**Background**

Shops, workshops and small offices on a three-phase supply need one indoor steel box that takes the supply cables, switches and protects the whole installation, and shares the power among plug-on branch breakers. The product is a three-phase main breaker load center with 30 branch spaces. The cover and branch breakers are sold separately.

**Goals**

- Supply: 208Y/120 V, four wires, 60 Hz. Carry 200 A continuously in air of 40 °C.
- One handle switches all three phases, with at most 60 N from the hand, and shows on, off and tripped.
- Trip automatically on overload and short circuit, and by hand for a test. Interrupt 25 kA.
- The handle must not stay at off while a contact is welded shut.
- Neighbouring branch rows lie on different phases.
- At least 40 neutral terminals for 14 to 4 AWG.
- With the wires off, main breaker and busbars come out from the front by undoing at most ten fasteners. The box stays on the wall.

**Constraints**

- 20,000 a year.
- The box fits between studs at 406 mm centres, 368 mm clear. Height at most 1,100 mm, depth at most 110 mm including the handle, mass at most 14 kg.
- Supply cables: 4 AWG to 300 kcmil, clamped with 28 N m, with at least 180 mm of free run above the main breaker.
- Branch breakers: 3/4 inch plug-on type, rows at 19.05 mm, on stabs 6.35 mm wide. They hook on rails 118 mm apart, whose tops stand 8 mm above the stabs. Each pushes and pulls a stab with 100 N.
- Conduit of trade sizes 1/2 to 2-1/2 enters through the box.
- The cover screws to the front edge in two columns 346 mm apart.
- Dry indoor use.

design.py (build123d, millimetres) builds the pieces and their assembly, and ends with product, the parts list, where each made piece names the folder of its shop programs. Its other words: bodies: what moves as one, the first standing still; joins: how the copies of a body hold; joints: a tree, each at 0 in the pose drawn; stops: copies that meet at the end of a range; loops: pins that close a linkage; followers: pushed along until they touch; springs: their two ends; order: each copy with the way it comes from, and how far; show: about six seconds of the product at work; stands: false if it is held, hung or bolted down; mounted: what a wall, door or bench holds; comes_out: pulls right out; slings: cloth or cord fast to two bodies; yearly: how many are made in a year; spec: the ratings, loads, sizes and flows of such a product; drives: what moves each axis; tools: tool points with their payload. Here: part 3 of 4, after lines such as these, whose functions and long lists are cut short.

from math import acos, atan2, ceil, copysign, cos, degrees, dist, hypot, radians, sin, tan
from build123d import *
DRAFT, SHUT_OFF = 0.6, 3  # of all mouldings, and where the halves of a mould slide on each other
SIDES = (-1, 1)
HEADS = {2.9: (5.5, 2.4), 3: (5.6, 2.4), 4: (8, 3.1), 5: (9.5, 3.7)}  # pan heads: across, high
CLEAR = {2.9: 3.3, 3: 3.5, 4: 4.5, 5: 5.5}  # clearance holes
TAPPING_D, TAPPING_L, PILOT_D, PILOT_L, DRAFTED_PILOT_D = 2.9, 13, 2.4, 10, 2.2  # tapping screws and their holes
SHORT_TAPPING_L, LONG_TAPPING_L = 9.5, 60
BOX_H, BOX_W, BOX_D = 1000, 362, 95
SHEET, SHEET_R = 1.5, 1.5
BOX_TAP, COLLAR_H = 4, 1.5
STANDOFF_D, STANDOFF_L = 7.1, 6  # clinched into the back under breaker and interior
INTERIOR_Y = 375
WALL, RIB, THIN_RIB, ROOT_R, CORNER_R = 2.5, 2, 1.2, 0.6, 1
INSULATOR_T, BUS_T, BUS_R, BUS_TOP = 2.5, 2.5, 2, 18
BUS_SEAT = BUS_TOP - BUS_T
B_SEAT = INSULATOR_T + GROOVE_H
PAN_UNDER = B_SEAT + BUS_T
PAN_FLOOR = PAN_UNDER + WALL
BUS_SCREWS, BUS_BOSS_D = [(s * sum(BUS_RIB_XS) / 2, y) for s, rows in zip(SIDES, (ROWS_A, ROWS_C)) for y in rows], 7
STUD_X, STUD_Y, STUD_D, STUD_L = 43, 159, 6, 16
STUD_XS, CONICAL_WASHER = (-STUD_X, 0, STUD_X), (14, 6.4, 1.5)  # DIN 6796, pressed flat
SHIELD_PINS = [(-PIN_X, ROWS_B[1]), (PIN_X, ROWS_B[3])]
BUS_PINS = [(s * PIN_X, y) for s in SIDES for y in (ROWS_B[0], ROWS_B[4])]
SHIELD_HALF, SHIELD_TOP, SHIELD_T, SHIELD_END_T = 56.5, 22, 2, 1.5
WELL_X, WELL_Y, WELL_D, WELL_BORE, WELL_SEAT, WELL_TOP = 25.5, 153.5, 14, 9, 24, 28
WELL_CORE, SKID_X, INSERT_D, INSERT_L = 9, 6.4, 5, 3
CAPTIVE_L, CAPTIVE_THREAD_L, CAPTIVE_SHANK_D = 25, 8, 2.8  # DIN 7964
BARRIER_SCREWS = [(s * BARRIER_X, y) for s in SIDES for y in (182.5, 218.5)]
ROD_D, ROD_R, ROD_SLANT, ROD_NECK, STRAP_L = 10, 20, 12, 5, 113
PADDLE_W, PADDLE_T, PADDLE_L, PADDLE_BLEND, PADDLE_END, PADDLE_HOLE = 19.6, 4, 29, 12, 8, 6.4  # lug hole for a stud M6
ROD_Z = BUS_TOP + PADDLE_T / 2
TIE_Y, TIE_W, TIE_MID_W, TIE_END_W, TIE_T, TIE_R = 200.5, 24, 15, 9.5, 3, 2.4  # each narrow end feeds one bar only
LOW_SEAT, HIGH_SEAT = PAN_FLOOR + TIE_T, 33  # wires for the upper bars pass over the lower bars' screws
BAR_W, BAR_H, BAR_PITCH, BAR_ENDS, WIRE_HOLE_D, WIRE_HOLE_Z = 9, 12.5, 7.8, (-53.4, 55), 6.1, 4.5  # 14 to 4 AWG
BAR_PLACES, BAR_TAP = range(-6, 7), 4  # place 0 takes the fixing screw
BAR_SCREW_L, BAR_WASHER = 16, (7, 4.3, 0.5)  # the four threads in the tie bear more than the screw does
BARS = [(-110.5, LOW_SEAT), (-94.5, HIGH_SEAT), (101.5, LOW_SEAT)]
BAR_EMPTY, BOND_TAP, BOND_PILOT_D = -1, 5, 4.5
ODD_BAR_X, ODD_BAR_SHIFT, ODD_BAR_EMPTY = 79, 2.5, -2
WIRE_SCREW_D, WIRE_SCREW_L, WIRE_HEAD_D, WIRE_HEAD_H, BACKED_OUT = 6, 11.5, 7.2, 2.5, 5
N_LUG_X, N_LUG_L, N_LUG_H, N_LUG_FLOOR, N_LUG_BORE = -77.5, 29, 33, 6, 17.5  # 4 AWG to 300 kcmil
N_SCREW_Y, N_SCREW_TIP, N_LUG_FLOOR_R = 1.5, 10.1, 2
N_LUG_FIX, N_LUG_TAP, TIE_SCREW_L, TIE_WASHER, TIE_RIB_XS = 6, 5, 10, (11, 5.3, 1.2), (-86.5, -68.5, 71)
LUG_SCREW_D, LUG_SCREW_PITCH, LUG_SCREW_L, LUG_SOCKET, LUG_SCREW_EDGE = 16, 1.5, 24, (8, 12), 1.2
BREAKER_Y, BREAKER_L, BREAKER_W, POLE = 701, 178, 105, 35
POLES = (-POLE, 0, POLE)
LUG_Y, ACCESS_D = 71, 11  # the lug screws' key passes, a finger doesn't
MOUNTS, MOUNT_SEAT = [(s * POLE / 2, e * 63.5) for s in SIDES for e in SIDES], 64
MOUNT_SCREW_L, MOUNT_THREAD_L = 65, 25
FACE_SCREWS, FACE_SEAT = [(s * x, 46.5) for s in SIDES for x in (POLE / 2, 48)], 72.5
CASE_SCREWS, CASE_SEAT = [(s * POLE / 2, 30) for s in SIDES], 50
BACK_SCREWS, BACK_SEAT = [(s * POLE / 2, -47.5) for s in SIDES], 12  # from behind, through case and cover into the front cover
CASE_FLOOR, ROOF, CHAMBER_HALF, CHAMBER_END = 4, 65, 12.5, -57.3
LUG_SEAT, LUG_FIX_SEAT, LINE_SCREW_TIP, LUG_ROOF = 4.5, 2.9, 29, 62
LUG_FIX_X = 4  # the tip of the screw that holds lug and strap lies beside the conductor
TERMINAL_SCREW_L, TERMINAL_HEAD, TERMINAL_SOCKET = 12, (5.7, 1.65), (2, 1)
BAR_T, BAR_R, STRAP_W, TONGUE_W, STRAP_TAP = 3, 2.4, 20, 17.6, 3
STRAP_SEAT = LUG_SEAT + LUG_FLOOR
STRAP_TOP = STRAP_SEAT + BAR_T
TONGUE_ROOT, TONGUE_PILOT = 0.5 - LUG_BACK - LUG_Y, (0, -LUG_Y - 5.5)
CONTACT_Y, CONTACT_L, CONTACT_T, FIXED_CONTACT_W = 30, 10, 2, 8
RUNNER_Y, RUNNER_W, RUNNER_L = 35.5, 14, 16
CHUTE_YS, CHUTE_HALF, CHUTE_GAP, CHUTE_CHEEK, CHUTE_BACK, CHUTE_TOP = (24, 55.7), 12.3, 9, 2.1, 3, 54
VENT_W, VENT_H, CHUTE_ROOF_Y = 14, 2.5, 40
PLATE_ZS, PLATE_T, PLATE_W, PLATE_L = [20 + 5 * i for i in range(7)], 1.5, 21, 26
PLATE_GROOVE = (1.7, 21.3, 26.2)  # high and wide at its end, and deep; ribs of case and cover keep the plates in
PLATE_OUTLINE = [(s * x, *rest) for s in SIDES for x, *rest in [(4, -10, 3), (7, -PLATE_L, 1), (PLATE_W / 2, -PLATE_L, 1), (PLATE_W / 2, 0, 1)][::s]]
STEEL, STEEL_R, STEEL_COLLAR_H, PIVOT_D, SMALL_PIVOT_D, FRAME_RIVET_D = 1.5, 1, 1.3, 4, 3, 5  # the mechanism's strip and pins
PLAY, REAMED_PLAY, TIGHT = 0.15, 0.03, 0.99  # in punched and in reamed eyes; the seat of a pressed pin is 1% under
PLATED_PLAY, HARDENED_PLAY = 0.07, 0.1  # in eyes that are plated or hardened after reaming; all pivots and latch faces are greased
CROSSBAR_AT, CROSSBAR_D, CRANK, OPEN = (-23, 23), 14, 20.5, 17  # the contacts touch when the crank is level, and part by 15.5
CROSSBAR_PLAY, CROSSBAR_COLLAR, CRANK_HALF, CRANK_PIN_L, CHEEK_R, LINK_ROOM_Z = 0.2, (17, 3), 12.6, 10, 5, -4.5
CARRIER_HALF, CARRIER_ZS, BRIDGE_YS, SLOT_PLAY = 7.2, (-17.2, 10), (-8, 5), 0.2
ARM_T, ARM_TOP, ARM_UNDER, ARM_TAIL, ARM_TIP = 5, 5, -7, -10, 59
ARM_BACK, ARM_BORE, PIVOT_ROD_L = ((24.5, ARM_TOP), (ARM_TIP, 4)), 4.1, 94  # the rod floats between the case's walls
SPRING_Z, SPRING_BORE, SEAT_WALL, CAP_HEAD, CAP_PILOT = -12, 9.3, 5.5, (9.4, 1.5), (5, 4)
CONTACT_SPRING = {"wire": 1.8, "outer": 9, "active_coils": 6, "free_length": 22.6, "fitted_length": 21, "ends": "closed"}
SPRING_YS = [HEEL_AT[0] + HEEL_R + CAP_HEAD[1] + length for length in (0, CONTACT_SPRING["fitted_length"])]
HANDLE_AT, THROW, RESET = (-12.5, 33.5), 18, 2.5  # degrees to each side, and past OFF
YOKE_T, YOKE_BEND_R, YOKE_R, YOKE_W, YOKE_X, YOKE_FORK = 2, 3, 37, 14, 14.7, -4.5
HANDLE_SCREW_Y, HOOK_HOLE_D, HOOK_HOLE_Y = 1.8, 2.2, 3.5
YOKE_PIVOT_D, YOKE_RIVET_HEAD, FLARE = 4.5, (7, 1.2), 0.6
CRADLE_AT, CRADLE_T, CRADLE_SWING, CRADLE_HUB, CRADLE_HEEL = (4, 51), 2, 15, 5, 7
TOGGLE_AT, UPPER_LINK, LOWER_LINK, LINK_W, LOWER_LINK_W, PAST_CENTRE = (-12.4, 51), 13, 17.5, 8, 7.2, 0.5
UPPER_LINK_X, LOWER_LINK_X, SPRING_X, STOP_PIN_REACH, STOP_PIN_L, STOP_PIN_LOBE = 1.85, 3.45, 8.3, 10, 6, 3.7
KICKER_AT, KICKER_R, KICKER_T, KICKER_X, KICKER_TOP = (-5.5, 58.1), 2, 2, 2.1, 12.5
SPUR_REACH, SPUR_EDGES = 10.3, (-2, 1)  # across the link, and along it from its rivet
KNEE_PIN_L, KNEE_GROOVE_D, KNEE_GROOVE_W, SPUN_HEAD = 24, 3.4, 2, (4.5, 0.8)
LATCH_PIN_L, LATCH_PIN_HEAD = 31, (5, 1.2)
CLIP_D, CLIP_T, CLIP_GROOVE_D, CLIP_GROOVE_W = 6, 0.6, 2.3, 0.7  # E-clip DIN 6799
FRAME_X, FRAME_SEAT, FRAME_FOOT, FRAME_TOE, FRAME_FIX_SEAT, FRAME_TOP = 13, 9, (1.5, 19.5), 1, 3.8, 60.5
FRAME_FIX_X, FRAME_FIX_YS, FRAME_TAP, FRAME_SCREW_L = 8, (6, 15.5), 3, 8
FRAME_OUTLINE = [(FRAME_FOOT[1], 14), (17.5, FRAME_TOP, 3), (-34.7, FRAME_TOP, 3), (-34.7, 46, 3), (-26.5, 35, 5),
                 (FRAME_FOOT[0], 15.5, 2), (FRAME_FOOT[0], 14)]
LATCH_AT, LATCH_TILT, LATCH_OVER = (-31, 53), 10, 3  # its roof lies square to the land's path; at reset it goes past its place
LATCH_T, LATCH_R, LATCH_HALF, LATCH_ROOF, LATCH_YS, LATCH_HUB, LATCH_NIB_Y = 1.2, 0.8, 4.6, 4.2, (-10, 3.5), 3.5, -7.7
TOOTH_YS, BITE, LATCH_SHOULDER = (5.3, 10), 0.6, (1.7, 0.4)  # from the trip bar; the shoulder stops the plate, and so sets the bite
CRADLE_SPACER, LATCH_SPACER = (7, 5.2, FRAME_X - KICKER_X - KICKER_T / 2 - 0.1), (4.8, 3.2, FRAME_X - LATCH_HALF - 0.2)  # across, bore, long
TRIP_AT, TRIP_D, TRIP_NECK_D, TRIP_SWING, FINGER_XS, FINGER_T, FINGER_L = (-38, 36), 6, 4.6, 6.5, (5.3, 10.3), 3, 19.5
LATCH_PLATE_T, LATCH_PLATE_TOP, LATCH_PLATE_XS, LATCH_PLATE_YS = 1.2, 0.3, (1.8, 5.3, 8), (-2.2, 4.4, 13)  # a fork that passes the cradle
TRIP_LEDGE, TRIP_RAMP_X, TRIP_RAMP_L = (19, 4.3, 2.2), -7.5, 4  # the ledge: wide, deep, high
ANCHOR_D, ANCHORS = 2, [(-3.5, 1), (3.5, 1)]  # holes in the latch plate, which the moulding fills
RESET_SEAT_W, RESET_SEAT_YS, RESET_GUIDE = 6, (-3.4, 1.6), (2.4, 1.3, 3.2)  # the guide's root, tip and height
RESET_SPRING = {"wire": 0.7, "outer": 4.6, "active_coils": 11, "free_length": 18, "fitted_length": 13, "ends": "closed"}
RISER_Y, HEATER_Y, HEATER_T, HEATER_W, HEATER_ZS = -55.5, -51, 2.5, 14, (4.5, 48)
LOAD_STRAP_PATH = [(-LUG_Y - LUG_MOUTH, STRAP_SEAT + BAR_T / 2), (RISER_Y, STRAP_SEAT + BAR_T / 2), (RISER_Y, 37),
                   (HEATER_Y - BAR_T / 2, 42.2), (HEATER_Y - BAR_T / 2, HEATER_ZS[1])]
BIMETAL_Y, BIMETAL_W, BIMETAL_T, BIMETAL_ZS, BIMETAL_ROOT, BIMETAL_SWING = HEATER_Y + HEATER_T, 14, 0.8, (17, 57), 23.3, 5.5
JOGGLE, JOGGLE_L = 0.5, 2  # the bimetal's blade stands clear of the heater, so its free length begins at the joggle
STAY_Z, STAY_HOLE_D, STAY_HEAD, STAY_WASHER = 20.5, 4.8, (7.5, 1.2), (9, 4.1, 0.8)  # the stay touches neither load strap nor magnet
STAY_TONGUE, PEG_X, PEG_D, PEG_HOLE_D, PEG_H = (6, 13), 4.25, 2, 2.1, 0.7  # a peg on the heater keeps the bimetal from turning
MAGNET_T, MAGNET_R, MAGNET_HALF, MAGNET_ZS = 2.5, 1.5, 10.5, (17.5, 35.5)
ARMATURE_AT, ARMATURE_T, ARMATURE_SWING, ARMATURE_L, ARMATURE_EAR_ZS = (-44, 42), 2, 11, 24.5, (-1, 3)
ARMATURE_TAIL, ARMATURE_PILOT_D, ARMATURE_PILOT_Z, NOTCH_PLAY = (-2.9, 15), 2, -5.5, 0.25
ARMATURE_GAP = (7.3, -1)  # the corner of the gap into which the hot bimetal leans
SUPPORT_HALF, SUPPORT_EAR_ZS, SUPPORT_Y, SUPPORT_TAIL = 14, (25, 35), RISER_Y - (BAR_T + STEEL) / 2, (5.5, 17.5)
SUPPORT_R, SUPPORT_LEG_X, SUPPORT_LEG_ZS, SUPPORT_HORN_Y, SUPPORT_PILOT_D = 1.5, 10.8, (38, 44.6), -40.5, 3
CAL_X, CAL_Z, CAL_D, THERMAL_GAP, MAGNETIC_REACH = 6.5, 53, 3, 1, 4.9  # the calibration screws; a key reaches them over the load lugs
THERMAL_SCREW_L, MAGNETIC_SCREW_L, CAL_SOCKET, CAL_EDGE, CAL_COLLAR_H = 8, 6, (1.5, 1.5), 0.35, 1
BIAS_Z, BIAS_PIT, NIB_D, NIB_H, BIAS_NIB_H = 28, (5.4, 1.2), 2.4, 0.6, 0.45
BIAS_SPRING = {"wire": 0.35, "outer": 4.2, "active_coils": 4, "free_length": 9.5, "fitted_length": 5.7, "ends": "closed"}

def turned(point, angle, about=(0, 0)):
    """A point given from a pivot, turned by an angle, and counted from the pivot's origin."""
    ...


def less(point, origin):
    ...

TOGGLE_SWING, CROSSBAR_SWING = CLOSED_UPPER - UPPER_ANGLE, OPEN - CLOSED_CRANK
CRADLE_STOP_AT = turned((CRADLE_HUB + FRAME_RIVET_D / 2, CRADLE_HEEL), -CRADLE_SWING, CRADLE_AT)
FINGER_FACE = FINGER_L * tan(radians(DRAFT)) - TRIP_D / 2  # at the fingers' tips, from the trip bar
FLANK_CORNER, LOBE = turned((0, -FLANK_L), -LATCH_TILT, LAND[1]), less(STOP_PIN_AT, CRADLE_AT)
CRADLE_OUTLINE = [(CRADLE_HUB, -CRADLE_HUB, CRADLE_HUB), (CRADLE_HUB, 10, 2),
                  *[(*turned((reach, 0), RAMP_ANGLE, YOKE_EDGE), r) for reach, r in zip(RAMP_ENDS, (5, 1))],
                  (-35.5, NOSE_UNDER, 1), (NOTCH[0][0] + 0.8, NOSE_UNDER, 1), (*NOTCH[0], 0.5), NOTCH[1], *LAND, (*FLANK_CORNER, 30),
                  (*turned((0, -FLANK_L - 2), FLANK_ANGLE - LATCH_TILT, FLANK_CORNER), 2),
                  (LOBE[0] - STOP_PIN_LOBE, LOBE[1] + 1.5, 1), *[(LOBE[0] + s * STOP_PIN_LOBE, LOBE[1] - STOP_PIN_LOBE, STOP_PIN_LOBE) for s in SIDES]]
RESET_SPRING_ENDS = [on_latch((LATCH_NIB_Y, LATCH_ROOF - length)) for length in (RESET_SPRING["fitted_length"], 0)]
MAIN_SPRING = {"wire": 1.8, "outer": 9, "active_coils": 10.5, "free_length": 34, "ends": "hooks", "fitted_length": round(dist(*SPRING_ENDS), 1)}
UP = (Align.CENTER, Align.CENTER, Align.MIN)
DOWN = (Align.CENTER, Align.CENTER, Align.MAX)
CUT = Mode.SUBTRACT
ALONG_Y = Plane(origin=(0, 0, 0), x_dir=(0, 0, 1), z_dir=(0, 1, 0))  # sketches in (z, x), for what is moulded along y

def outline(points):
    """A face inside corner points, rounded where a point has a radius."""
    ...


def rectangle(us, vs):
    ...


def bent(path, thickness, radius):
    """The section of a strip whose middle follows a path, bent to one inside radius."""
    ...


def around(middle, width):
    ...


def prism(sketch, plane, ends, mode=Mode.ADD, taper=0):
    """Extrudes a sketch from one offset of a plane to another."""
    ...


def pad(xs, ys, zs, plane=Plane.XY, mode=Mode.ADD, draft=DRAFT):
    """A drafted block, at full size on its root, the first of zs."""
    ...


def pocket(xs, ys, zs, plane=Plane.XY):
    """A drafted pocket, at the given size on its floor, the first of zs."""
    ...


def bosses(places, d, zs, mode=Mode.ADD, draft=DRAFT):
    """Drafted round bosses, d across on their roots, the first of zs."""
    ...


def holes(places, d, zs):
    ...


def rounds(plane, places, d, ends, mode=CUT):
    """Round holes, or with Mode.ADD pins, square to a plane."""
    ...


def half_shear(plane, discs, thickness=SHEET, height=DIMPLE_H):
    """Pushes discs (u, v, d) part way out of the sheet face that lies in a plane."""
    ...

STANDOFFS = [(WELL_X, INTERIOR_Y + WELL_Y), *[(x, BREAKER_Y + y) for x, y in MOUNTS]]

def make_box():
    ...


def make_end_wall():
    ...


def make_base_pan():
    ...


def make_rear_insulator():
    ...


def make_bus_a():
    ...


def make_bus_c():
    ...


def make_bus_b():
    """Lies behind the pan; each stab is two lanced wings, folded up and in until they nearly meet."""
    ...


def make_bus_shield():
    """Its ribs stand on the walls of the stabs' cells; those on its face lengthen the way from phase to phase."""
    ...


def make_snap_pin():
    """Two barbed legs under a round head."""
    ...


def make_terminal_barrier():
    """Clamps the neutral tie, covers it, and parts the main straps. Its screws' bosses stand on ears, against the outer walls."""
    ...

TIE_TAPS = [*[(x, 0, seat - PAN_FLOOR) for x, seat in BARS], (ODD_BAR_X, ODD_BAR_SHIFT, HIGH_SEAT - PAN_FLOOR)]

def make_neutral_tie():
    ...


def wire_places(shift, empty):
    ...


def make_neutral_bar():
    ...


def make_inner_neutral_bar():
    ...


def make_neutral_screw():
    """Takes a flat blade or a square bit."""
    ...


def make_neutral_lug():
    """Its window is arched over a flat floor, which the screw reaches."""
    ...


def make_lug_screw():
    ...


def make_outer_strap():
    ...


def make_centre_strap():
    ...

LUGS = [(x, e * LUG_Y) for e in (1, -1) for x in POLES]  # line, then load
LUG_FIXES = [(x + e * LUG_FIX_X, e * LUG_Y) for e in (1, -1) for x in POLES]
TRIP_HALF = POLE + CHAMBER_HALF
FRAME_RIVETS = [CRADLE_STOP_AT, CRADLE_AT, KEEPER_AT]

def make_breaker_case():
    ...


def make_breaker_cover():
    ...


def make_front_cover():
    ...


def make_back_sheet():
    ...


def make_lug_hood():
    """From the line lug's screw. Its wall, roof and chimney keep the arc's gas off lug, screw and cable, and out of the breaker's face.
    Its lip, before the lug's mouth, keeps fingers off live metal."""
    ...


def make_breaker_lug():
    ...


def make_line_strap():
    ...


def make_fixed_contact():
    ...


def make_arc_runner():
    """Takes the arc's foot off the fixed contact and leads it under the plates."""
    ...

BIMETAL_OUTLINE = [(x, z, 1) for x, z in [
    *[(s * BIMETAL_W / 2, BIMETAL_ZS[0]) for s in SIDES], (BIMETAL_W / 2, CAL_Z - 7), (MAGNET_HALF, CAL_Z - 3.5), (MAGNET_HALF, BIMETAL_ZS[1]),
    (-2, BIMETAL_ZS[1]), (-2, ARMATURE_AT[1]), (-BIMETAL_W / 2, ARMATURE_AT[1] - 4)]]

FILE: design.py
BIMETAL_PATH = [(BIMETAL_T / 2 + y, z) for y, z in
                [(0, BIMETAL_ZS[0]), (0, BIMETAL_ROOT), (JOGGLE, BIMETAL_ROOT + JOGGLE_L), (JOGGLE, BIMETAL_ZS[1])]]


def make_bimetal():
    """Faces the heater with the side that grows, is riveted to it cold by its foot, and carries no current. Its screw moves 0.0245 for each kelvin.
    Gap, play and its own give take 1.9 and the bite 1: it trips at 140 C, which 260 A reach, and barely stirs the bar at 200 A in air of 40 C."""
    face = JOGGLE + BIMETAL_T
    with BuildPart() as strip:
        prism(bent(BIMETAL_PATH, BIMETAL_T, BIMETAL_T), Plane.YZ, around(0, 2 * CHAMBER_HALF))
        prism(outline(BIMETAL_OUTLINE), Plane.XZ, around(0, 4 * face), Mode.INTERSECT)
        for d, mode in ((CAL_D + BIMETAL_T, Mode.ADD), (CAL_D, CUT)):  # tapped collar
            rounds(ALONG_Y, [(CAL_Z, CAL_X)], d, (JOGGLE, face + CAL_COLLAR_H), mode)
        for x, d in ((0, SMALL_PIVOT_D), (PEG_X, PEG_HOLE_D)):
            rounds(ALONG_Y, [(STAY_Z, x)], d, (0, BIMETAL_T))
        half_shear(ALONG_Y.offset(face), [(BIAS_Z, 0, NIB_D)], BIMETAL_T, BIAS_NIB_H)
    return strip.part


STAY_SEAT = SUPPORT_Y - STEEL / 2 - STAY_WASHER[2]
STAY_SHANK = [(PIVOT_D / 2, 0), *[(d / 2, HEATER_Y - STAY_SEAT) for d in (PIVOT_D, STAY_HEAD[0])],
              *[(d / 2, HEATER_Y - STAY_SEAT + STAY_HEAD[1]) for d in (STAY_HEAD[0], 0)]]


def make_stay_rivet():
    """From its shoulder, against which its spun end clamps heater and bimetal. Its head holds them back against a short circuit's force."""
    grip = HEATER_T + BIMETAL_T
    with BuildPart() as rivet:
        with BuildSketch(Plane.XZ):
            add(outline([(0, 0), *STAY_SHANK]))
        revolve(axis=Axis.Z)
        Cylinder(SMALL_PIVOT_D / 2, grip, align=DOWN)
        with Locations((0, 0, -grip)):
            Cylinder(SPUN_HEAD[0] / 2, SPUN_HEAD[1], align=DOWN)
    return rivet.part


def make_load_strap():
    with BuildPart() as strap:
        prism(bent(LOAD_STRAP_PATH, BAR_T, BAR_R), Plane.YZ, around(0, STRAP_W))
        for s in SIDES:
            prism(rectangle((s * TONGUE_W / 2, s * STRAP_W), (-BREAKER_L / 2, TONGUE_ROOT)), Plane.XY, (0, STRAP_TOP), CUT)
        holes([(-LUG_FIX_X, -LUG_Y)], STRAP_TAP, (STRAP_SEAT, STRAP_TOP))
        holes([TONGUE_PILOT], BAR_T, (STRAP_SEAT, STRAP_TOP))
        rounds(ALONG_Y, [(STAY_Z, 0)], STAY_HOLE_D, around(RISER_Y, BAR_T))
    return strap.part


SUPPORT_WEB, SUPPORT_ROOT = SUPPORT_LEG_X - SUPPORT_R, SUPPORT_Y + STEEL / 2 + SUPPORT_R
SUPPORT_SIDE = [(STAY_HOLE_D / 2, STAY_Z + STAY_HOLE_D / 2, 2), (STAY_HOLE_D / 2, SUPPORT_TAIL[1], 0.75), (*SUPPORT_TAIL, 1),
                (SUPPORT_TAIL[0], SUPPORT_EAR_ZS[0], 1), *[(SUPPORT_HALF, z, 1) for z in SUPPORT_EAR_ZS], (SUPPORT_WEB, SUPPORT_EAR_ZS[1], 1)]
SEAT_YS, SEAT_Z = around(ARMATURE_AT[0], ARMATURE_T + 2 * NOTCH_PLAY), ARMATURE_AT[1] + ARMATURE_EAR_ZS[0] - NOTCH_PLAY
SUPPORT_LEG = [(SUPPORT_ROOT, SUPPORT_LEG_ZS[0]), (SEAT_YS[1], SUPPORT_LEG_ZS[0], 2), (SUPPORT_HORN_Y, SEAT_Z, 2),
               (SUPPORT_HORN_Y, SUPPORT_LEG_ZS[1], 0.75), (SEAT_YS[1], SUPPORT_LEG_ZS[1], 0.75), *[(y, SEAT_Z, 0.4) for y in SEAT_YS[::-1]],
               (SEAT_YS[0], ARMATURE_AT[1]), (SEAT_YS[0] - 0.6, SUPPORT_LEG_ZS[1], 0.75), (SUPPORT_ROOT, SUPPORT_LEG_ZS[1])]


def make_support_plate():
    """Backs the load strap and stands with its ears in the case, so that tightening a lug can't shift the bimetal.
    The armature rocks in a notch of each leg. It is not magnetic."""
    side = SUPPORT_LEG_X + STEEL / 2
    back = [(s * x, *rest) for s in SIDES for x, *rest in [*SUPPORT_SIDE, (SUPPORT_WEB, SUPPORT_LEG_ZS[1])][::s]]
    with BuildPart() as plate:
        prism(outline(back), Plane.XZ, around(-SUPPORT_Y, STEEL))
        channel = [(s * side, y) for s in SIDES for y in (SUPPORT_Y, SUPPORT_ROOT + 1)[::s]]
        prism(bent(channel, STEEL, SUPPORT_R), Plane.XY, SUPPORT_LEG_ZS)
        for s in SIDES:
            prism(outline(SUPPORT_LEG), Plane.YZ, around(s * side, STEEL))
        rounds(ALONG_Y, [(SUPPORT_LEG_ZS[0], 0)], SUPPORT_PILOT_D, around(SUPPORT_Y, STEEL))
    return plate.part


MAGNET_BACK, POLE_FACE = RISER_Y + BAR_T / 2, ARMATURE_AT[0] - ARMATURE_T / 2
MAGNET_TONGUE = [(STAY_TONGUE[1], STAY_TONGUE[0], 3), (MAGNET_ZS[0], STAY_TONGUE[0])]


def make_magnet():
    """A channel round heater and bimetal. It turns the open armature with 60 N mm at 1600 A peak and 80 at 2800 A, against 35 of the bias spring,
    and with 150 to 205 half way in, against 130 of that spring and the latch: it trips at 1400 to 2000 A. A tongue leads the flux round the stay."""
    side, back = MAGNET_HALF - MAGNET_T / 2, MAGNET_BACK + MAGNET_T / 2
    with BuildPart() as magnet:
        prism(bent([(-side, POLE_FACE), (-side, back), (side, back), (side, POLE_FACE)], MAGNET_T, MAGNET_R), Plane.XY, MAGNET_ZS)
        prism(outline([(z, s * x, *r) for s in SIDES for z, x, *r in MAGNET_TONGUE[::s]]), ALONG_Y, around(back, MAGNET_T))
        rounds(ALONG_Y, [(STAY_Z, 0)], STAY_HOLE_D, around(back, MAGNET_T))
    return magnet.part


ARMATURE_SIDE = [(MAGNET_HALF, -ARMATURE_L, 1), (MAGNET_HALF, ARMATURE_EAR_ZS[0]), *[(SUPPORT_LEG_X + STEEL, z, 0.5) for z in ARMATURE_EAR_ZS]]
ARMATURE_OUTLINE = [*ARMATURE_SIDE, (ARMATURE_GAP[0], ARMATURE_EAR_ZS[1], 1), (*ARMATURE_GAP, 1), (ARMATURE_TAIL[0], ARMATURE_GAP[1], 1),
                    (*ARMATURE_TAIL, 2), (0.3 - MAGNET_HALF, ARMATURE_TAIL[1], 2),
                    (0.3 - MAGNET_HALF, ARMATURE_EAR_ZS[1]), *[(-x, *rest) for x, *rest in ARMATURE_SIDE[::-1]]]
ARMATURE_TAP = (-CAL_X, CAL_Z - ARMATURE_AT[1])


def make_armature():
    """Hangs by its ears before the magnet; its tail carries the screw that strikes the trip bar, and a pit seats the bias spring."""
    with BuildPart() as plate:
        prism(outline(ARMATURE_OUTLINE), Plane.XZ, around(0, ARMATURE_T))
        rounds(Plane.XZ, [ARMATURE_TAP], CAL_D, around(0, ARMATURE_T))
        rounds(Plane.XZ, [(0, ARMATURE_PILOT_Z)], ARMATURE_PILOT_D, around(0, ARMATURE_T))
        half_shear(ALONG_Y.offset(ARMATURE_T / 2), [(BIAS_Z - ARMATURE_AT[1], 0, BIAS_PIT[0])], ARMATURE_T, BIAS_PIT[1])
    return plate.part


def make_arc_plate():
    with BuildPart() as plate:
        extrude(outline(PLATE_OUTLINE), PLATE_T)
    return plate.part


CHUTE_DEPTH = CHUTE_YS[1] - CHUTE_YS[0]
CHUTE_BODY = ((STRAP_TOP + 0.3, CHUTE_TOP), around(0, 2 * CHUTE_HALF), (0, CHUTE_DEPTH), ALONG_Y)


def make_chute_holder():
    """From the open front. Its cheeks straddle the line strap, the plates slide into its grooves, and gas leaves between the bars at its back."""
    with BuildPart() as holder:
        pad(*CHUTE_BODY, draft=SHUT_OFF)
        for s in SIDES:
            pad((STRAP_SEAT, CHUTE_TOP), (s * CHUTE_HALF, s * (CHUTE_HALF - CHUTE_CHEEK)), (0, CHUTE_DEPTH), ALONG_Y)
        pocket((0, ROOF), around(0, 2 * CHUTE_GAP), (CHUTE_DEPTH - CHUTE_BACK, 0), ALONG_Y)
        with Locations(*[(0, 0, z) for z in PLATE_ZS]):
            pocket((0, PLATE_GROOVE[0]), around(0, PLATE_GROOVE[1]), (PLATE_GROOVE[2], 0), ALONG_Y)
        for low, high in zip(PLATE_ZS, PLATE_ZS[1:]):
            pocket(around((low + PLATE_T + high) / 2, VENT_H), around(0, VENT_W), (CHUTE_DEPTH, CHUTE_DEPTH - CHUTE_BACK), ALONG_Y)
    return holder.part


# ---- Main breaker: the mechanism

SEAT_END = SPRING_YS[1] + SEAT_WALL
BRIDGE = [(BRIDGE_YS[1], CARRIER_ZS[1] - 0.1, 1), (0, CARRIER_ZS[1]), (BRIDGE_YS[0], CARRIER_ZS[1] - 0.1, 2)]
CARRIER_OUTLINE = [*BRIDGE, (BRIDGE_YS[0], ARM_UNDER), (SPRING_YS[0] - 2.5, CARRIER_ZS[0] + 0.1, 1), (0, CARRIER_ZS[0]),
                   (SEAT_END - 3, CARRIER_ZS[0] + 0.3, 1), (SEAT_END, SPRING_Z - 1, 2), (SEAT_END, ARM_UNDER + 0.5)]
CRANK_OUTLINE = [*BRIDGE, (BRIDGE_YS[0], ARM_UNDER - 0.4, 2), (0, ARM_UNDER - 0.5), *[(CRANK + CHEEK_R, s * CHEEK_R, CHEEK_R - 0.1) for s in SIDES]]


def cheeks(side, half):
    """A block with this side, drafted both ways from y = 0."""
    with BuildPart() as block:
        for end in (ARM_TAIL, 2 * CRANK):
            pad(around(0, 4 * CROSSBAR_D), around(0, 2 * half), (0, end), ALONG_Y)
        prism(side, Plane.YZ, around(0, POLE), Mode.INTERSECT)
    return block.part


def crossbar_moulding():
    """Moulded along y. Each carrier has a slot in which its arm can swing fully open, a bridge over it, and a bore for the spring,
    on whose end wall the open arm rests. The middle one has two cheeks for the crank pins."""
    roof = ARM_TOP + SLOT_PLAY
    lifted = turned((2 * SEAT_END, roof), CROSSBAR_SWING)
    window = outline([(ARM_TAIL, ARM_UNDER), (SPRING_YS[1], ARM_UNDER), (lifted[0], ARM_UNDER - 0.3), lifted,
                      (0, roof / cos(radians(CROSSBAR_SWING))), (ARM_TAIL, roof + 0.5)])
    carrier, crank = cheeks(outline(CARRIER_OUTLINE), CARRIER_HALF), cheeks(outline(CRANK_OUTLINE), CRANK_HALF)
    collar = cheeks(Circle(CROSSBAR_COLLAR[0] / 2), CROSSBAR_COLLAR[1] / 2)
    with BuildPart() as slot:
        for end in (ARM_TAIL, 2 * SEAT_END):
            pad(around(0, 4 * CROSSBAR_D), around(0, ARM_T + 2 * SLOT_PLAY), (0, end), ALONG_Y, draft=-DRAFT)
        prism(window, Plane.YZ, around(0, 2 * ARM_T), Mode.INTERSECT)
    with BuildPart() as bar:
        rounds(Plane.YZ, [(0, 0)], CROSSBAR_D, around(0, 2 * POLE), Mode.ADD)
        with Locations(*[(s * (POLE - CHAMBER_HALF + CROSSBAR_COLLAR[1] / 2), 0) for s in SIDES]):  # collars set the end play
            add(collar)
        add(crank)
        with Locations(*[(x, 0) for x in POLES]):
            add(carrier)
            add(slot.part, mode=CUT)
            with Locations(Pos(0, SPRING_YS[1], SPRING_Z) * Rot(90, 0, 0)):
                depth = SPRING_YS[1] - ARM_TAIL
                Cone(SPRING_BORE / 2, SPRING_BORE / 2 + depth * tan(radians(DRAFT)), depth, align=UP, mode=CUT)
            pocket((CARRIER_ZS[0] - 1, ARM_UNDER), around(0, ARM_T + 2 * SLOT_PLAY), (SPRING_YS[1], ARM_TAIL), ALONG_Y)  # for the heel
        pocket((LINK_ROOM_Z, CROSSBAR_D), around(0, 2 * (LOWER_LINK_X + SLOT_PLAY) + STEEL), (BRIDGE_YS[1], CRANK + CHEEK_R + 1), ALONG_Y)
    return bar.part


def make_crossbar():
    moulding = crossbar_moulding()
    with BuildPart() as bar:
        add(moulding)
        rounds(Plane.YZ, [(0, 0)], ARM_BORE, around(0, BREAKER_W))
        rounds(Plane.YZ, [(CRANK, 0)], PIVOT_D + REAMED_PLAY, around(0, BREAKER_W))
    return bar.part


def make_pivot_rod():
    """Carries the three arms, and insulates them from each other."""
    with BuildPart() as rod:
        Cylinder(PIVOT_D / 2, PIVOT_ROD_L)
    return rod.part


CAP_PROFILE = [(0, -CAP_HEAD[1]), (CAP_HEAD[0] / 2, -CAP_HEAD[1]), (CAP_HEAD[0] / 2, 0), (CAP_PILOT[0] / 2, 0),
               (CAP_PILOT[0] / 2, CAP_PILOT[1] - 0.5), (CAP_PILOT[0] / 2 - 0.5, CAP_PILOT[1]), (0, CAP_PILOT[1])]


def make_spring_cap():
    """From the face on which the spring stands."""
    with BuildPart() as cap:
        with BuildSketch(Plane.XZ):
            add(outline(CAP_PROFILE))
        revolve(axis=Axis.Z)
    return cap.part

def make_trip_bar():
    """Two fingers a pole, a seat for the spring and a ramp for the button; moulded over the latch plate. Its necks pass the support plates."""
    radius, plate, (wide, deep, high) = TRIP_D / 2, make_latch_plate(), TRIP_LEDGE
    seat, ramp_top = Pos(0, *less(RESET_SPRING_ENDS[0], TRIP_AT)) * Rot(-LATCH_TILT, 0, 0), FINGER_L + TRIP_RAMP_L
    with BuildPart() as ramp:
        pad((-FINGER_XS[1], TRIP_RAMP_X), (-radius, TRIP_RAMP_L + THIN_RIB - radius), (0, ramp_top))
        prism(outline([(FINGER_FACE - 1, FINGER_L - 1), (FINGER_FACE + TRIP_RAMP_L, ramp_top), (FINGER_FACE - 1, ramp_top)]), Plane.YZ, (-POLE, 0), CUT)
    with BuildPart() as post:
        pad(around(0, RESET_SEAT_W), RESET_SEAT_YS, (0, 2 * TRIP_D))
        with Locations(seat):
            Box(2 * TRIP_D, 2 * TRIP_D, TRIP_D, align=UP, mode=CUT)
            Cone(RESET_GUIDE[0] / 2, RESET_GUIDE[1] / 2, RESET_GUIDE[2], align=UP)
    with BuildPart() as bar:
        rounds(Plane.YZ, [(0, 0)], TRIP_NECK_D, around(0, 2 * TRIP_HALF), Mode.ADD)
        for s in SIDES:
            rounds(Plane.YZ, [(0, 0)], TRIP_D, around(s * POLE / 2, POLE - 2 * CHAMBER_HALF - 1), Mode.ADD)
        for x in POLES:
            rounds(Plane.YZ, [(0, 0)], TRIP_D, around(x, 2 * FINGER_XS[1]), Mode.ADD)
            for s in SIDES:
                pad([x + s * u for u in FINGER_XS], (-radius, FINGER_T - radius), (0, FINGER_L))
        for s in SIDES:
            pad(around(0, wide), (0, deep), (0, s * high))
        add([ramp.part, post.part])
        add(plate, mode=CUT)
    return bar.part


LATCH_PLATE_SIDE = [(LATCH_PLATE_XS[2], LATCH_PLATE_YS[0], 1), (LATCH_PLATE_XS[2], LATCH_PLATE_YS[2], 1), (LATCH_PLATE_XS[0], LATCH_PLATE_YS[2], 0.6),
                    (LATCH_PLATE_XS[0], TOOTH_YS[1], 0.6), (LATCH_PLATE_XS[1], TOOTH_YS[1], 0.3), (LATCH_PLATE_XS[1], LATCH_PLATE_YS[1], 0.3)]
LATCH_PLATE_OUTLINE = [(s * x, *rest) for s in SIDES for x, *rest in LATCH_PLATE_SIDE[::s]]


def make_latch_plate():
    """About the trip bar. The latch's tails dip into its window and pull on its two hooks."""
    zs = (LATCH_PLATE_TOP - LATCH_PLATE_T, LATCH_PLATE_TOP)
    with BuildPart() as plate:
        prism(outline(LATCH_PLATE_OUTLINE), Plane.XY, zs)
        holes(ANCHORS, ANCHOR_D, zs)
    return plate.part


def over_plate(y, z, *radius):
    """A point of the latch's tail, given from the trip bar's axis and the latch plate's face."""
    return (*turned(less((TRIP_AT[0] + y, TRIP_AT[1] + LATCH_PLATE_TOP + z), LATCH_AT), LATCH_TILT), *radius)


LATCH_SOLE = [over_plate(y, -BITE) for y in TOOTH_YS]
LATCH_LEG = [(LATCH_YS[0], LATCH_ROOF - LATCH_R), (LATCH_YS[0], 1.5, 1), (-LATCH_HUB, -2, 3), over_plate(TOOTH_YS[0], 5, 3), *LATCH_SOLE,
             over_plate(TOOTH_YS[1], 0), over_plate(TOOTH_YS[1] + LATCH_SHOULDER[0], LATCH_SHOULDER[1], 0.5), (LATCH_YS[1], 0, 3),
             (LATCH_YS[1], LATCH_ROOF - LATCH_R)]


def make_latch():
    """A channel whose roof holds the cradle down."""
    side, top = LATCH_HALF - LATCH_T / 2, LATCH_ROOF + LATCH_T / 2
    with BuildPart() as latch:
        prism(bent([(-side, 3), (-side, top), (side, top), (side, 3)], LATCH_T, LATCH_R), Plane.XZ, [-y for y in LATCH_YS])
        for s in SIDES:
            prism(outline(LATCH_LEG), Plane.YZ, around(s * side, LATCH_T))
        rounds(Plane.YZ, [(0, 0)], SMALL_PIVOT_D + PLAY, around(0, 2 * LATCH_HALF))
        half_shear(Plane.YX.offset(-LATCH_ROOF), [(LATCH_NIB_Y, 0, NIB_D)], LATCH_T, NIB_H)
    return latch.part


CRADLE_EYES = [((0, 0), FRAME_RIVET_D + HARDENED_PLAY), (less(TOGGLE_AT, CRADLE_AT), PIVOT_D + HARDENED_PLAY),
               (LOBE, TIGHT * SMALL_PIVOT_D)]


def make_cradle():
    with BuildPart() as cradle:
        prism(outline(CRADLE_OUTLINE), Plane.YZ, around(0, CRADLE_T))
        for at, d in CRADLE_EYES:
            rounds(Plane.YZ, [at], d, around(0, CRADLE_T))
    return cradle.part


def link_outline(length, width):
    return [(u, s * width / 2, width / 2 - 0.01) for s in SIDES for u in (-width / 2, length + width / 2)[::-s]]


LOWER_LINK_OUTLINE = link_outline(LOWER_LINK, LOWER_LINK_W)
UPPER_LINK_OUTLINE = [*link_outline(UPPER_LINK, LINK_W)[:3], (LINK_W / 2, LINK_W / 2, 2), *[(u, SPUR_REACH, 1) for u in SPUR_EDGES[::-1]],
                      (SPUR_EDGES[0], LINK_W / 2 - 0.3, 1), (-LINK_W / 2, 1.7, 3)]


def link(shape, length, first_hole, second_hole):
    with BuildPart() as bar:
        with BuildSketch(Plane.YZ):
            add(outline(shape))
            Circle(first_hole / 2, mode=CUT)
            with Locations((length, 0)):
                Circle(second_hole / 2, mode=CUT)
        extrude(amount=STEEL / 2, both=True)
    return bar.part


def make_upper_link():
    return link(UPPER_LINK_OUTLINE, UPPER_LINK, SMALL_PIVOT_D, TIGHT * PIVOT_D)


def make_lower_link():
    return link(LOWER_LINK_OUTLINE, LOWER_LINK, PIVOT_D + PLATED_PLAY, PIVOT_D + PLATED_PLAY)


KICKER_EYES, KICKER_TIP = [(0, 0), less(CRADLE_STOP_AT, CRADLE_AT)], turned((-KICKER_R, -KICKER_R), 45, less(KICKER_AT, CRADLE_AT))
KICKER_OUTLINE = [(*KICKER_TIP, KICKER_R), (-CRADLE_HUB, KICKER_TIP[1] - KICKER_TIP[0] - CRADLE_HUB, 1), (-CRADLE_HUB, -CRADLE_HUB, CRADLE_HUB),
                  (3, -CRADLE_HUB, 4), *[(KICKER_EYES[1][0] + CRADLE_HUB, KICKER_EYES[1][1] + z, 4) for z in (-3, CRADLE_HUB)],
                  (KICKER_TIP[0] - 3, KICKER_TOP, 2), (KICKER_TIP[0] - 3, KICKER_TIP[1] + 3, 2)]


def make_kicker():
    """From the cradle's pivot. It sits on two rivets of the frames, and guides the cradle sideways."""
    with BuildPart() as plate:
        prism(outline(KICKER_OUTLINE), Plane.YZ, around(0, KICKER_T))
        rounds(Plane.YZ, KICKER_EYES, FRAME_RIVET_D + HARDENED_PLAY, around(0, KICKER_T))
    return plate.part


LINK_FACES, FRAME_FACES = around(UPPER_LINK_X, STEEL), (FRAME_X, FRAME_X + STEEL)
CLIP_GROOVE = [-2 * (FRAME_FACES[1] + PLAY) - depth for depth in (0, CLIP_GROOVE_W)]


def shoulder_rivet(shoulder, plates):
    """Its shoulder holds two plates apart; its ends are spun flat over them."""
    across, high = SPUN_HEAD
    with BuildPart() as rivet:
        Cylinder(shoulder / 2, 2 * plates[0])
        Cylinder(SMALL_PIVOT_D / 2, 2 * plates[1])
        with Locations(*[(0, 0, s * (plates[1] + high / 2)) for s in SIDES]):
            Cylinder(across / 2, high)
    return rivet.part


def make_link_rivet():
    return shoulder_rivet(PIVOT_D, LINK_FACES)


def make_frame_rivet():
    return shoulder_rivet(FRAME_RIVET_D, FRAME_FACES)


def make_latch_pin():
    """From the underside of its head."""
    with BuildPart() as pin:
        Cylinder(SMALL_PIVOT_D / 2, LATCH_PIN_L, align=DOWN)
        chamfer(pin.edges().sort_by(Axis.Z)[0], SMALL_PIVOT_D / 10)
        Cylinder(LATCH_PIN_HEAD[0] / 2, LATCH_PIN_HEAD[1], align=UP)
        holes([(0, 0)], SMALL_PIVOT_D, CLIP_GROOVE)
        bosses([(0, 0)], CLIP_GROOVE_D, CLIP_GROOVE, draft=0)
    return pin.part


def make_knee_pin():
    """The operating springs hook into its grooves."""
    with BuildPart() as pin:
        Cylinder(PIVOT_D / 2, KNEE_PIN_L)
        chamfer(pin.edges().filter_by(GeomType.CIRCLE), PIVOT_D / 10)
        with Locations(*[(0, 0, s * SPRING_X) for s in SIDES]):
            Cylinder(PIVOT_D / 2, KNEE_GROOVE_W, mode=CUT)
            Cylinder(KNEE_GROOVE_D / 2, KNEE_GROOVE_W)
    return pin.part


def side_frame():
    plate, foot_z = FRAME_FACES, FRAME_SEAT + STEEL / 2
    with BuildPart() as frame:
        prism(outline(FRAME_OUTLINE), Plane.YZ, plate)
        ankle = [(FRAME_TOE, foot_z), (FRAME_X + STEEL / 2, foot_z), (FRAME_X + STEEL / 2, FRAME_OUTLINE[0][1])]
        prism(bent(ankle, STEEL, STEEL_R), Plane.XZ, [-y for y in FRAME_FOOT])
        for d, mode in ((FRAME_TAP + STEEL, Mode.ADD), (FRAME_TAP, CUT)):  # tapped collars
            rounds(Plane.XY, [(FRAME_FIX_X, y) for y in FRAME_FIX_YS], d, (FRAME_SEAT, FRAME_SEAT + STEEL + STEEL_COLLAR_H), mode)
        rounds(Plane.YZ, [LATCH_AT], SMALL_PIVOT_D + 0.1, plate)
        rounds(Plane.YZ, [*FRAME_RIVETS, HANDLE_AT], SMALL_PIVOT_D, plate)
        with Locations(Plane.YZ.location * Pos(*HANDLE_AT, FRAME_X)):  # the yoke's rivet is set flush
            Cone(SMALL_PIVOT_D / 2 + FLARE, SMALL_PIVOT_D / 2, FLARE, align=UP, mode=CUT)
    return frame.part


def make_right_frame():
    return side_frame()


def make_left_frame():
    right = side_frame()
    with BuildPart() as frame:
        mirror(right, Plane.YZ)
    return frame.part


FORK_HALF = (YOKE_PIVOT_D + PLAY) / 2
YOKE_LEG = [(s * y, *rest) for s in SIDES for y, *rest in
            [(FORK_HALF, FORK_HALF, FORK_HALF - 0.02), (FORK_HALF, YOKE_FORK, 0.75), (YOKE_W / 2, YOKE_FORK, 3.5), (YOKE_W / 2, YOKE_R - 5)][::s]]
HOOK_HOLES = [(s * SPRING_X, e * HOOK_HOLE_Y) for s in SIDES for e in SIDES]  # each spring hooks through a pair


def make_yoke():
    """The operating springs hold its two forks down on the rivets."""
    side, top, root = YOKE_X + YOKE_T / 2, YOKE_R + YOKE_T / 2, YOKE_LEG[0][1]
    with BuildPart() as yoke:
        prism(bent([(-side, root), (-side, top), (side, top), (side, root)], YOKE_T, YOKE_BEND_R), Plane.XZ, around(0, YOKE_W))
        for s in SIDES:
            prism(outline(YOKE_LEG), Plane.YZ, around(s * side, YOKE_T))
        holes([(0, HANDLE_SCREW_Y)], CLEAR[TAPPING_D], around(top, YOKE_T))
        holes(HOOK_HOLES, HOOK_HOLE_D, around(top, YOKE_T))
    return yoke.part


RIVET_NECK = YOKE_X + YOKE_T + PLAY - FRAME_X
RIVET_SHOULDER = [(YOKE_PIVOT_D / 2, STEEL), (YOKE_PIVOT_D / 2, RIVET_NECK), (YOKE_RIVET_HEAD[0] / 2, RIVET_NECK),
                  (YOKE_RIVET_HEAD[0] / 2, RIVET_NECK + YOKE_RIVET_HEAD[1], 0.5), (0, RIVET_NECK + YOKE_RIVET_HEAD[1])]


def make_yoke_rivet():
    """From its flared end, flush with the inside of the frame."""
    shank = SMALL_PIVOT_D / 2
    with BuildPart() as rivet:
        with BuildSketch(Plane.XZ):
            add(outline([(0, 0), (shank + FLARE, 0), (shank, FLARE), (shank, STEEL), *RIVET_SHOULDER]))
        revolve(axis=Axis.Z)
    return rivet.part


def tube(outer, bore, length):
    with BuildPart() as sleeve:
        Cylinder(outer / 2, length, align=UP)
        Hole(bore / 2)
    return sleeve.part


def make_cradle_spacer():
    return tube(*CRADLE_SPACER)


def make_latch_spacer():
    return tube(*LATCH_SPACER)


def coil(spring):
    return tube(spring["outer"], spring["outer"] - 2 * spring["wire"], spring["fitted_length"])


def make_operating_spring():
    return coil(MAIN_SPRING)


def make_contact_spring():
    return coil(CONTACT_SPRING)


def make_reset_spring():
    return coil(RESET_SPRING)


def make_bias_spring():
    return coil(BIAS_SPRING)


# ---- Standard parts

def make_pan_screw(d, length):
    across, high = HEADS[d]
    with BuildPart() as screw:
        Cylinder(across / 2, high, align=UP)
        fillet(screw.edges().sort_by(Axis.Z)[-1], high / 2)
        Cylinder(d / 2, length, align=DOWN)
        chamfer(screw.edges().sort_by(Axis.Z)[0], 0.12 * d)
        with Locations((0, 0, high)):
            for angle in (0, 90):
                Box(0.55 * across, 0.12 * across, 0.6 * high, rotation=(0, 0, angle), align=DOWN, mode=CUT)
    return screw.part


def make_button_screw():
    (across, high), (key, depth) = TERMINAL_HEAD, TERMINAL_SOCKET
    with BuildPart() as screw:
        with BuildSketch(Plane.XZ):
            add(outline([(0, 0), (across / 2, 0), (across / 2, 0.25), (0.4 * across, 0.75 * high, 2), (1.2, high), (0, high)]))
        revolve(axis=Axis.Z)
        Cylinder(STRAP_TAP / 2, TERMINAL_SCREW_L, align=DOWN)
        chamfer(screw.edges().sort_by(Axis.Z)[0], 0.12 * STRAP_TAP)
        with BuildSketch(Plane.XY.offset(high)):
            RegularPolygon(key / 2, 6, major_radius=False)
        extrude(amount=-depth, mode=CUT)
    return screw.part


def make_pin(d, length):
    with BuildPart() as pin:
        Cylinder(d / 2, length, align=UP)
        chamfer(pin.edges().filter_by(GeomType.CIRCLE), d / 10)
    return pin.part


def make_captive_screw():
    """Once its thread has passed the insert, it runs free there on its thin shank."""
    plain = make_pan_screw(BOX_TAP, CAPTIVE_L)
    with BuildPart() as screw:
        add(plain)
        holes([(0, 0)], BOX_TAP, (0, CAPTIVE_THREAD_L - CAPTIVE_L))
        bosses([(0, 0)], CAPTIVE_SHANK_D, (0, CAPTIVE_THREAD_L - CAPTIVE_L), draft=0)
    return screw.part


def make_insert():
    with BuildPart() as insert:
        Cylinder(INSERT_D / 2, INSERT_L, align=DOWN)
        Hole(BOX_TAP / 2)
    return insert.part


def make_clip():
    with BuildPart() as clip:
        with BuildSketch():
            Circle(CLIP_D / 2)
            Circle(CLIP_GROOVE_D / 2, mode=CUT)
            Rectangle(CLIP_D, 0.85 * CLIP_GROOVE_D, align=(Align.MIN, Align.CENTER), mode=CUT)
        extrude(amount=CLIP_T)
    return clip.part


def make_stud():
    with BuildPart() as stud:
        Cylinder(STUD_D / 2, STUD_L, align=UP)
        chamfer(stud.edges().sort_by(Axis.Z)[-1], 0.6)
    return stud.part


def make_nut():
    flats, face, height = 10, 9.5, 5.2
    with BuildPart() as nut:
        with BuildSketch(Plane.XZ):
            add(outline([(0, 0), (face / 2, 0), (face / 2 + 1.4, 0.8), (face / 2 + 1.4, height - 0.8), (face / 2, height), (0, height)]))
        revolve(axis=Axis.Z)
        with BuildSketch():
            RegularPolygon(flats / 2, 6, major_radius=False)
        extrude(amount=height, mode=Mode.INTERSECT)
        Hole(STUD_D / 2)
    return nut.part


if __name__ == "__main__":
    box = Rot(90, 0, 0)  # stood up, open toward -y
    interior, breaker = box * Pos(0, INTERIOR_Y), box * Pos(0, BREAKER_Y)

    def pivoted(point, angle=0, x=0):
        return breaker * Pos(x, *point) * Rot(angle, 0, 0)

    def across(point, x, way=1):
        """For pins: their axis points along x, or against it."""
        return breaker * Pos(x, *point) * Rot(0, 90 * way, 0)

    flipped = Rot(180, 0, 0)
    end_wall, snap_pin, bar, wire_screw, lug_screw = make_end_wall(), make_snap_pin(), make_neutral_bar(), make_neutral_screw(), make_lug_screw()
    outer_strap, tapping_screw, short_screw = make_outer_strap(), make_pan_screw(TAPPING_D, TAPPING_L), make_pan_screw(TAPPING_D, SHORT_TAPPING_L)
    wires = [(x, TIE_Y + y, seat) for x, seat in BARS for y in wire_places(0, BAR_EMPTY)]
    wires += [(ODD_BAR_X, TIE_Y + y, HIGH_SEAT) for y in wire_places(ODD_BAR_SHIFT, ODD_BAR_EMPTY)]
    thermal_at = (TRIP_AT[0] + FINGER_FACE - THERMAL_GAP - THERMAL_SCREW_L, CAL_Z)
    in_armature = Pos(-CAL_X, MAGNETIC_REACH - MAGNETIC_SCREW_L, CAL_Z - ARMATURE_AT[1]) * Rot(90, 0, 0)
    armatures = [pivoted(ARMATURE_AT, ARMATURE_SWING, x) for x in POLES]
    on_bars = [interior * Pos(x, TIE_Y + y, PAN_FLOOR + z + BAR_H) for x, y, z in TIE_TAPS]
    under_tie = [interior * Pos(N_LUG_X, TIE_Y + s * N_LUG_FIX, HIGH_SEAT - TIE_T) * flipped for s in SIDES]
    on_arm = Pos(0, *less((CONTACT_Y, STRAP_TOP + CONTACT_T), CROSSBAR_AT))

    on_heels = [pivoted(CROSSBAR_AT, OPEN, x) * Pos(0, SPRING_YS[0], SPRING_Z) * Rot(-90, 0, 0) for x in POLES]

    def copies(piece, places):
        return [place * piece for place in places]

    assembly = Compound(children=[
        box * make_box(),  # Box-1
        box * end_wall,  # End wall-1
        box * Pos(0, BOX_H) * Rot(0, 0, 180) * end_wall,  # End wall-2
        *copies(tube(STANDOFF_D, BOX_TAP, STANDOFF_L), [box * Pos(x, y, -SHEET) for x, y in STANDOFFS]),  # Standoff
        interior * make_base_pan(),  # Base pan-1
        interior * Pos(WELL_X, WELL_Y, WELL_SEAT) * make_insert(),  # Screw retainer-1
        interior * make_rear_insulator(),  # Rear insulator-1
        interior * Pos(0, 0, BUS_SEAT) * make_bus_a(),  # Bus A-1
        interior * Pos(0, 0, B_SEAT) * make_bus_b(),  # Bus B-1
        interior * Pos(0, 0, BUS_SEAT) * make_bus_c(),  # Bus C-1
        *[interior * Pos(x, y, BUS_TOP) * short_screw for x, y in BUS_SCREWS],  # Bus screw
        interior * Pos(0, 0, BUS_TOP) * make_bus_shield(),  # Bus shield-1
        *[interior * Pos(x, y, BUS_TOP) * snap_pin for x, y in BUS_PINS],  # Snap pin
        *[interior * Pos(x, y, BUS_TOP + SHIELD_T) * snap_pin for x, y in SHIELD_PINS],  # Snap pin
        *copies(make_stud(), [interior * Pos(x, STUD_Y, BUS_SEAT) for x in STUD_XS]),  # Bus stud
        *copies(tube(*CONICAL_WASHER), [interior * Pos(x, STUD_Y, BUS_TOP + PADDLE_T) for x in STUD_XS]),  # Conical washer
        *copies(make_nut(), [interior * Pos(x, STUD_Y, BUS_TOP + PADDLE_T + CONICAL_WASHER[2]) for x in STUD_XS]),  # Bus nut
        interior * Pos(-STUD_X, STUD_Y, ROD_Z) * outer_strap,  # Outer strap-1
        interior * Pos(STUD_X, STUD_Y, ROD_Z) * Rot(0, 180, 0) * outer_strap,  # Outer strap-2
        interior * Pos(0, STUD_Y, ROD_Z) * make_centre_strap(),  # Centre strap-1
        interior * Pos(WELL_X, WELL_Y, WELL_SEAT) * make_captive_screw(),  # Interior screw-1
        interior * Pos(0, 0, PAN_FLOOR) * make_terminal_barrier(),  # Terminal barrier-1
        *[interior * Pos(x, y, PAN_UNDER) * flipped * tapping_screw for x, y in BARRIER_SCREWS],  # Barrier screw
        interior * Pos(0, TIE_Y, PAN_FLOOR) * make_neutral_tie(),  # Neutral tie-1
        *[interior * Pos(x, TIE_Y, seat) * bar for x, seat in BARS],  # Neutral bar
        interior * Pos(ODD_BAR_X, TIE_Y, HIGH_SEAT) * make_inner_neutral_bar(),  # Inner neutral bar-1
        *[interior * Pos(x, y, seat + BAR_H + BACKED_OUT) * wire_screw for x, y, seat in wires],  # Neutral screw
        *copies(tube(*BAR_WASHER), on_bars),  # Bar washer
        *copies(make_pan_screw(BAR_TAP, BAR_SCREW_L), [place * Pos(0, 0, BAR_WASHER[2]) for place in on_bars]),  # Bar screw
        interior * Pos(N_LUG_X, TIE_Y, HIGH_SEAT) * make_neutral_lug(),  # Neutral lug-1
        *copies(tube(*TIE_WASHER), under_tie),  # Tie washer
        *copies(make_pan_screw(N_LUG_TAP, TIE_SCREW_L), [place * Pos(0, 0, TIE_WASHER[2]) for place in under_tie]),  # Tie screw
        breaker * make_breaker_case(),  # Breaker case-1
        breaker * make_breaker_cover(),  # Breaker cover-1
        breaker * make_front_cover(),  # Front cover-1
        breaker * make_back_sheet(),  # Back sheet-1
        *copies(make_pan_screw(BOX_TAP, MOUNT_SCREW_L), [breaker * Pos(x, y, MOUNT_SEAT) for x, y in MOUNTS]),  # Mounting screw
        *[breaker * Pos(x, y, CASE_SEAT) * tapping_screw for x, y in CASE_SCREWS],  # Cover screw
        *[breaker * Pos(x, y, FACE_SEAT) * tapping_screw for x, y in FACE_SCREWS],  # Cover screw
        *copies(make_pan_screw(TAPPING_D, LONG_TAPPING_L), [breaker * Pos(x, y, BACK_SEAT) * flipped for x, y in BACK_SCREWS]),  # Back screw
        *copies(make_lug_hood(), [breaker * Pos(x, LUG_Y) for x in POLES]),  # Lug hood
        *copies(make_breaker_lug(), [breaker * Pos(x, y, LUG_SEAT) * Rot(0, 0, 0 if y > 0 else 180) for x, y in LUGS]),  # Breaker lug
        *[breaker * Pos(x, y, LUG_SCREW_L + (LINE_SCREW_TIP if y > 0 else ROD_Z + ROD_D / 2)) * lug_screw for x, y in LUGS],  # Lug screw
        interior * Pos(N_LUG_X, TIE_Y + N_SCREW_Y, HIGH_SEAT + N_SCREW_TIP + LUG_SCREW_L) * lug_screw,  # Lug screw-7
        *copies(make_button_screw(), [breaker * Pos(x, y, LUG_FIX_SEAT) * flipped for x, y in LUG_FIXES]),  # Terminal screw
        *copies(make_line_strap(), [breaker * Pos(x, LUG_Y, STRAP_SEAT) for x in POLES]),  # Line strap
        *copies(make_fixed_contact(), [breaker * Pos(x, CONTACT_Y, STRAP_TOP) for x in POLES]),  # Fixed contact
        *copies(make_arc_runner(), [breaker * Pos(x, RUNNER_Y, STRAP_TOP) for x in POLES]),  # Arc runner
        *copies(make_chute_holder(), [breaker * Pos(x, CHUTE_YS[0]) for x in POLES]),  # Chute holder
        *copies(make_arc_plate(), [breaker * Pos(x, CHUTE_YS[0] + PLATE_GROOVE[2], z) for x in POLES for z in PLATE_ZS]),  # Arc plate
        pivoted(CROSSBAR_AT, OPEN) * make_crossbar(),  # Crossbar-1
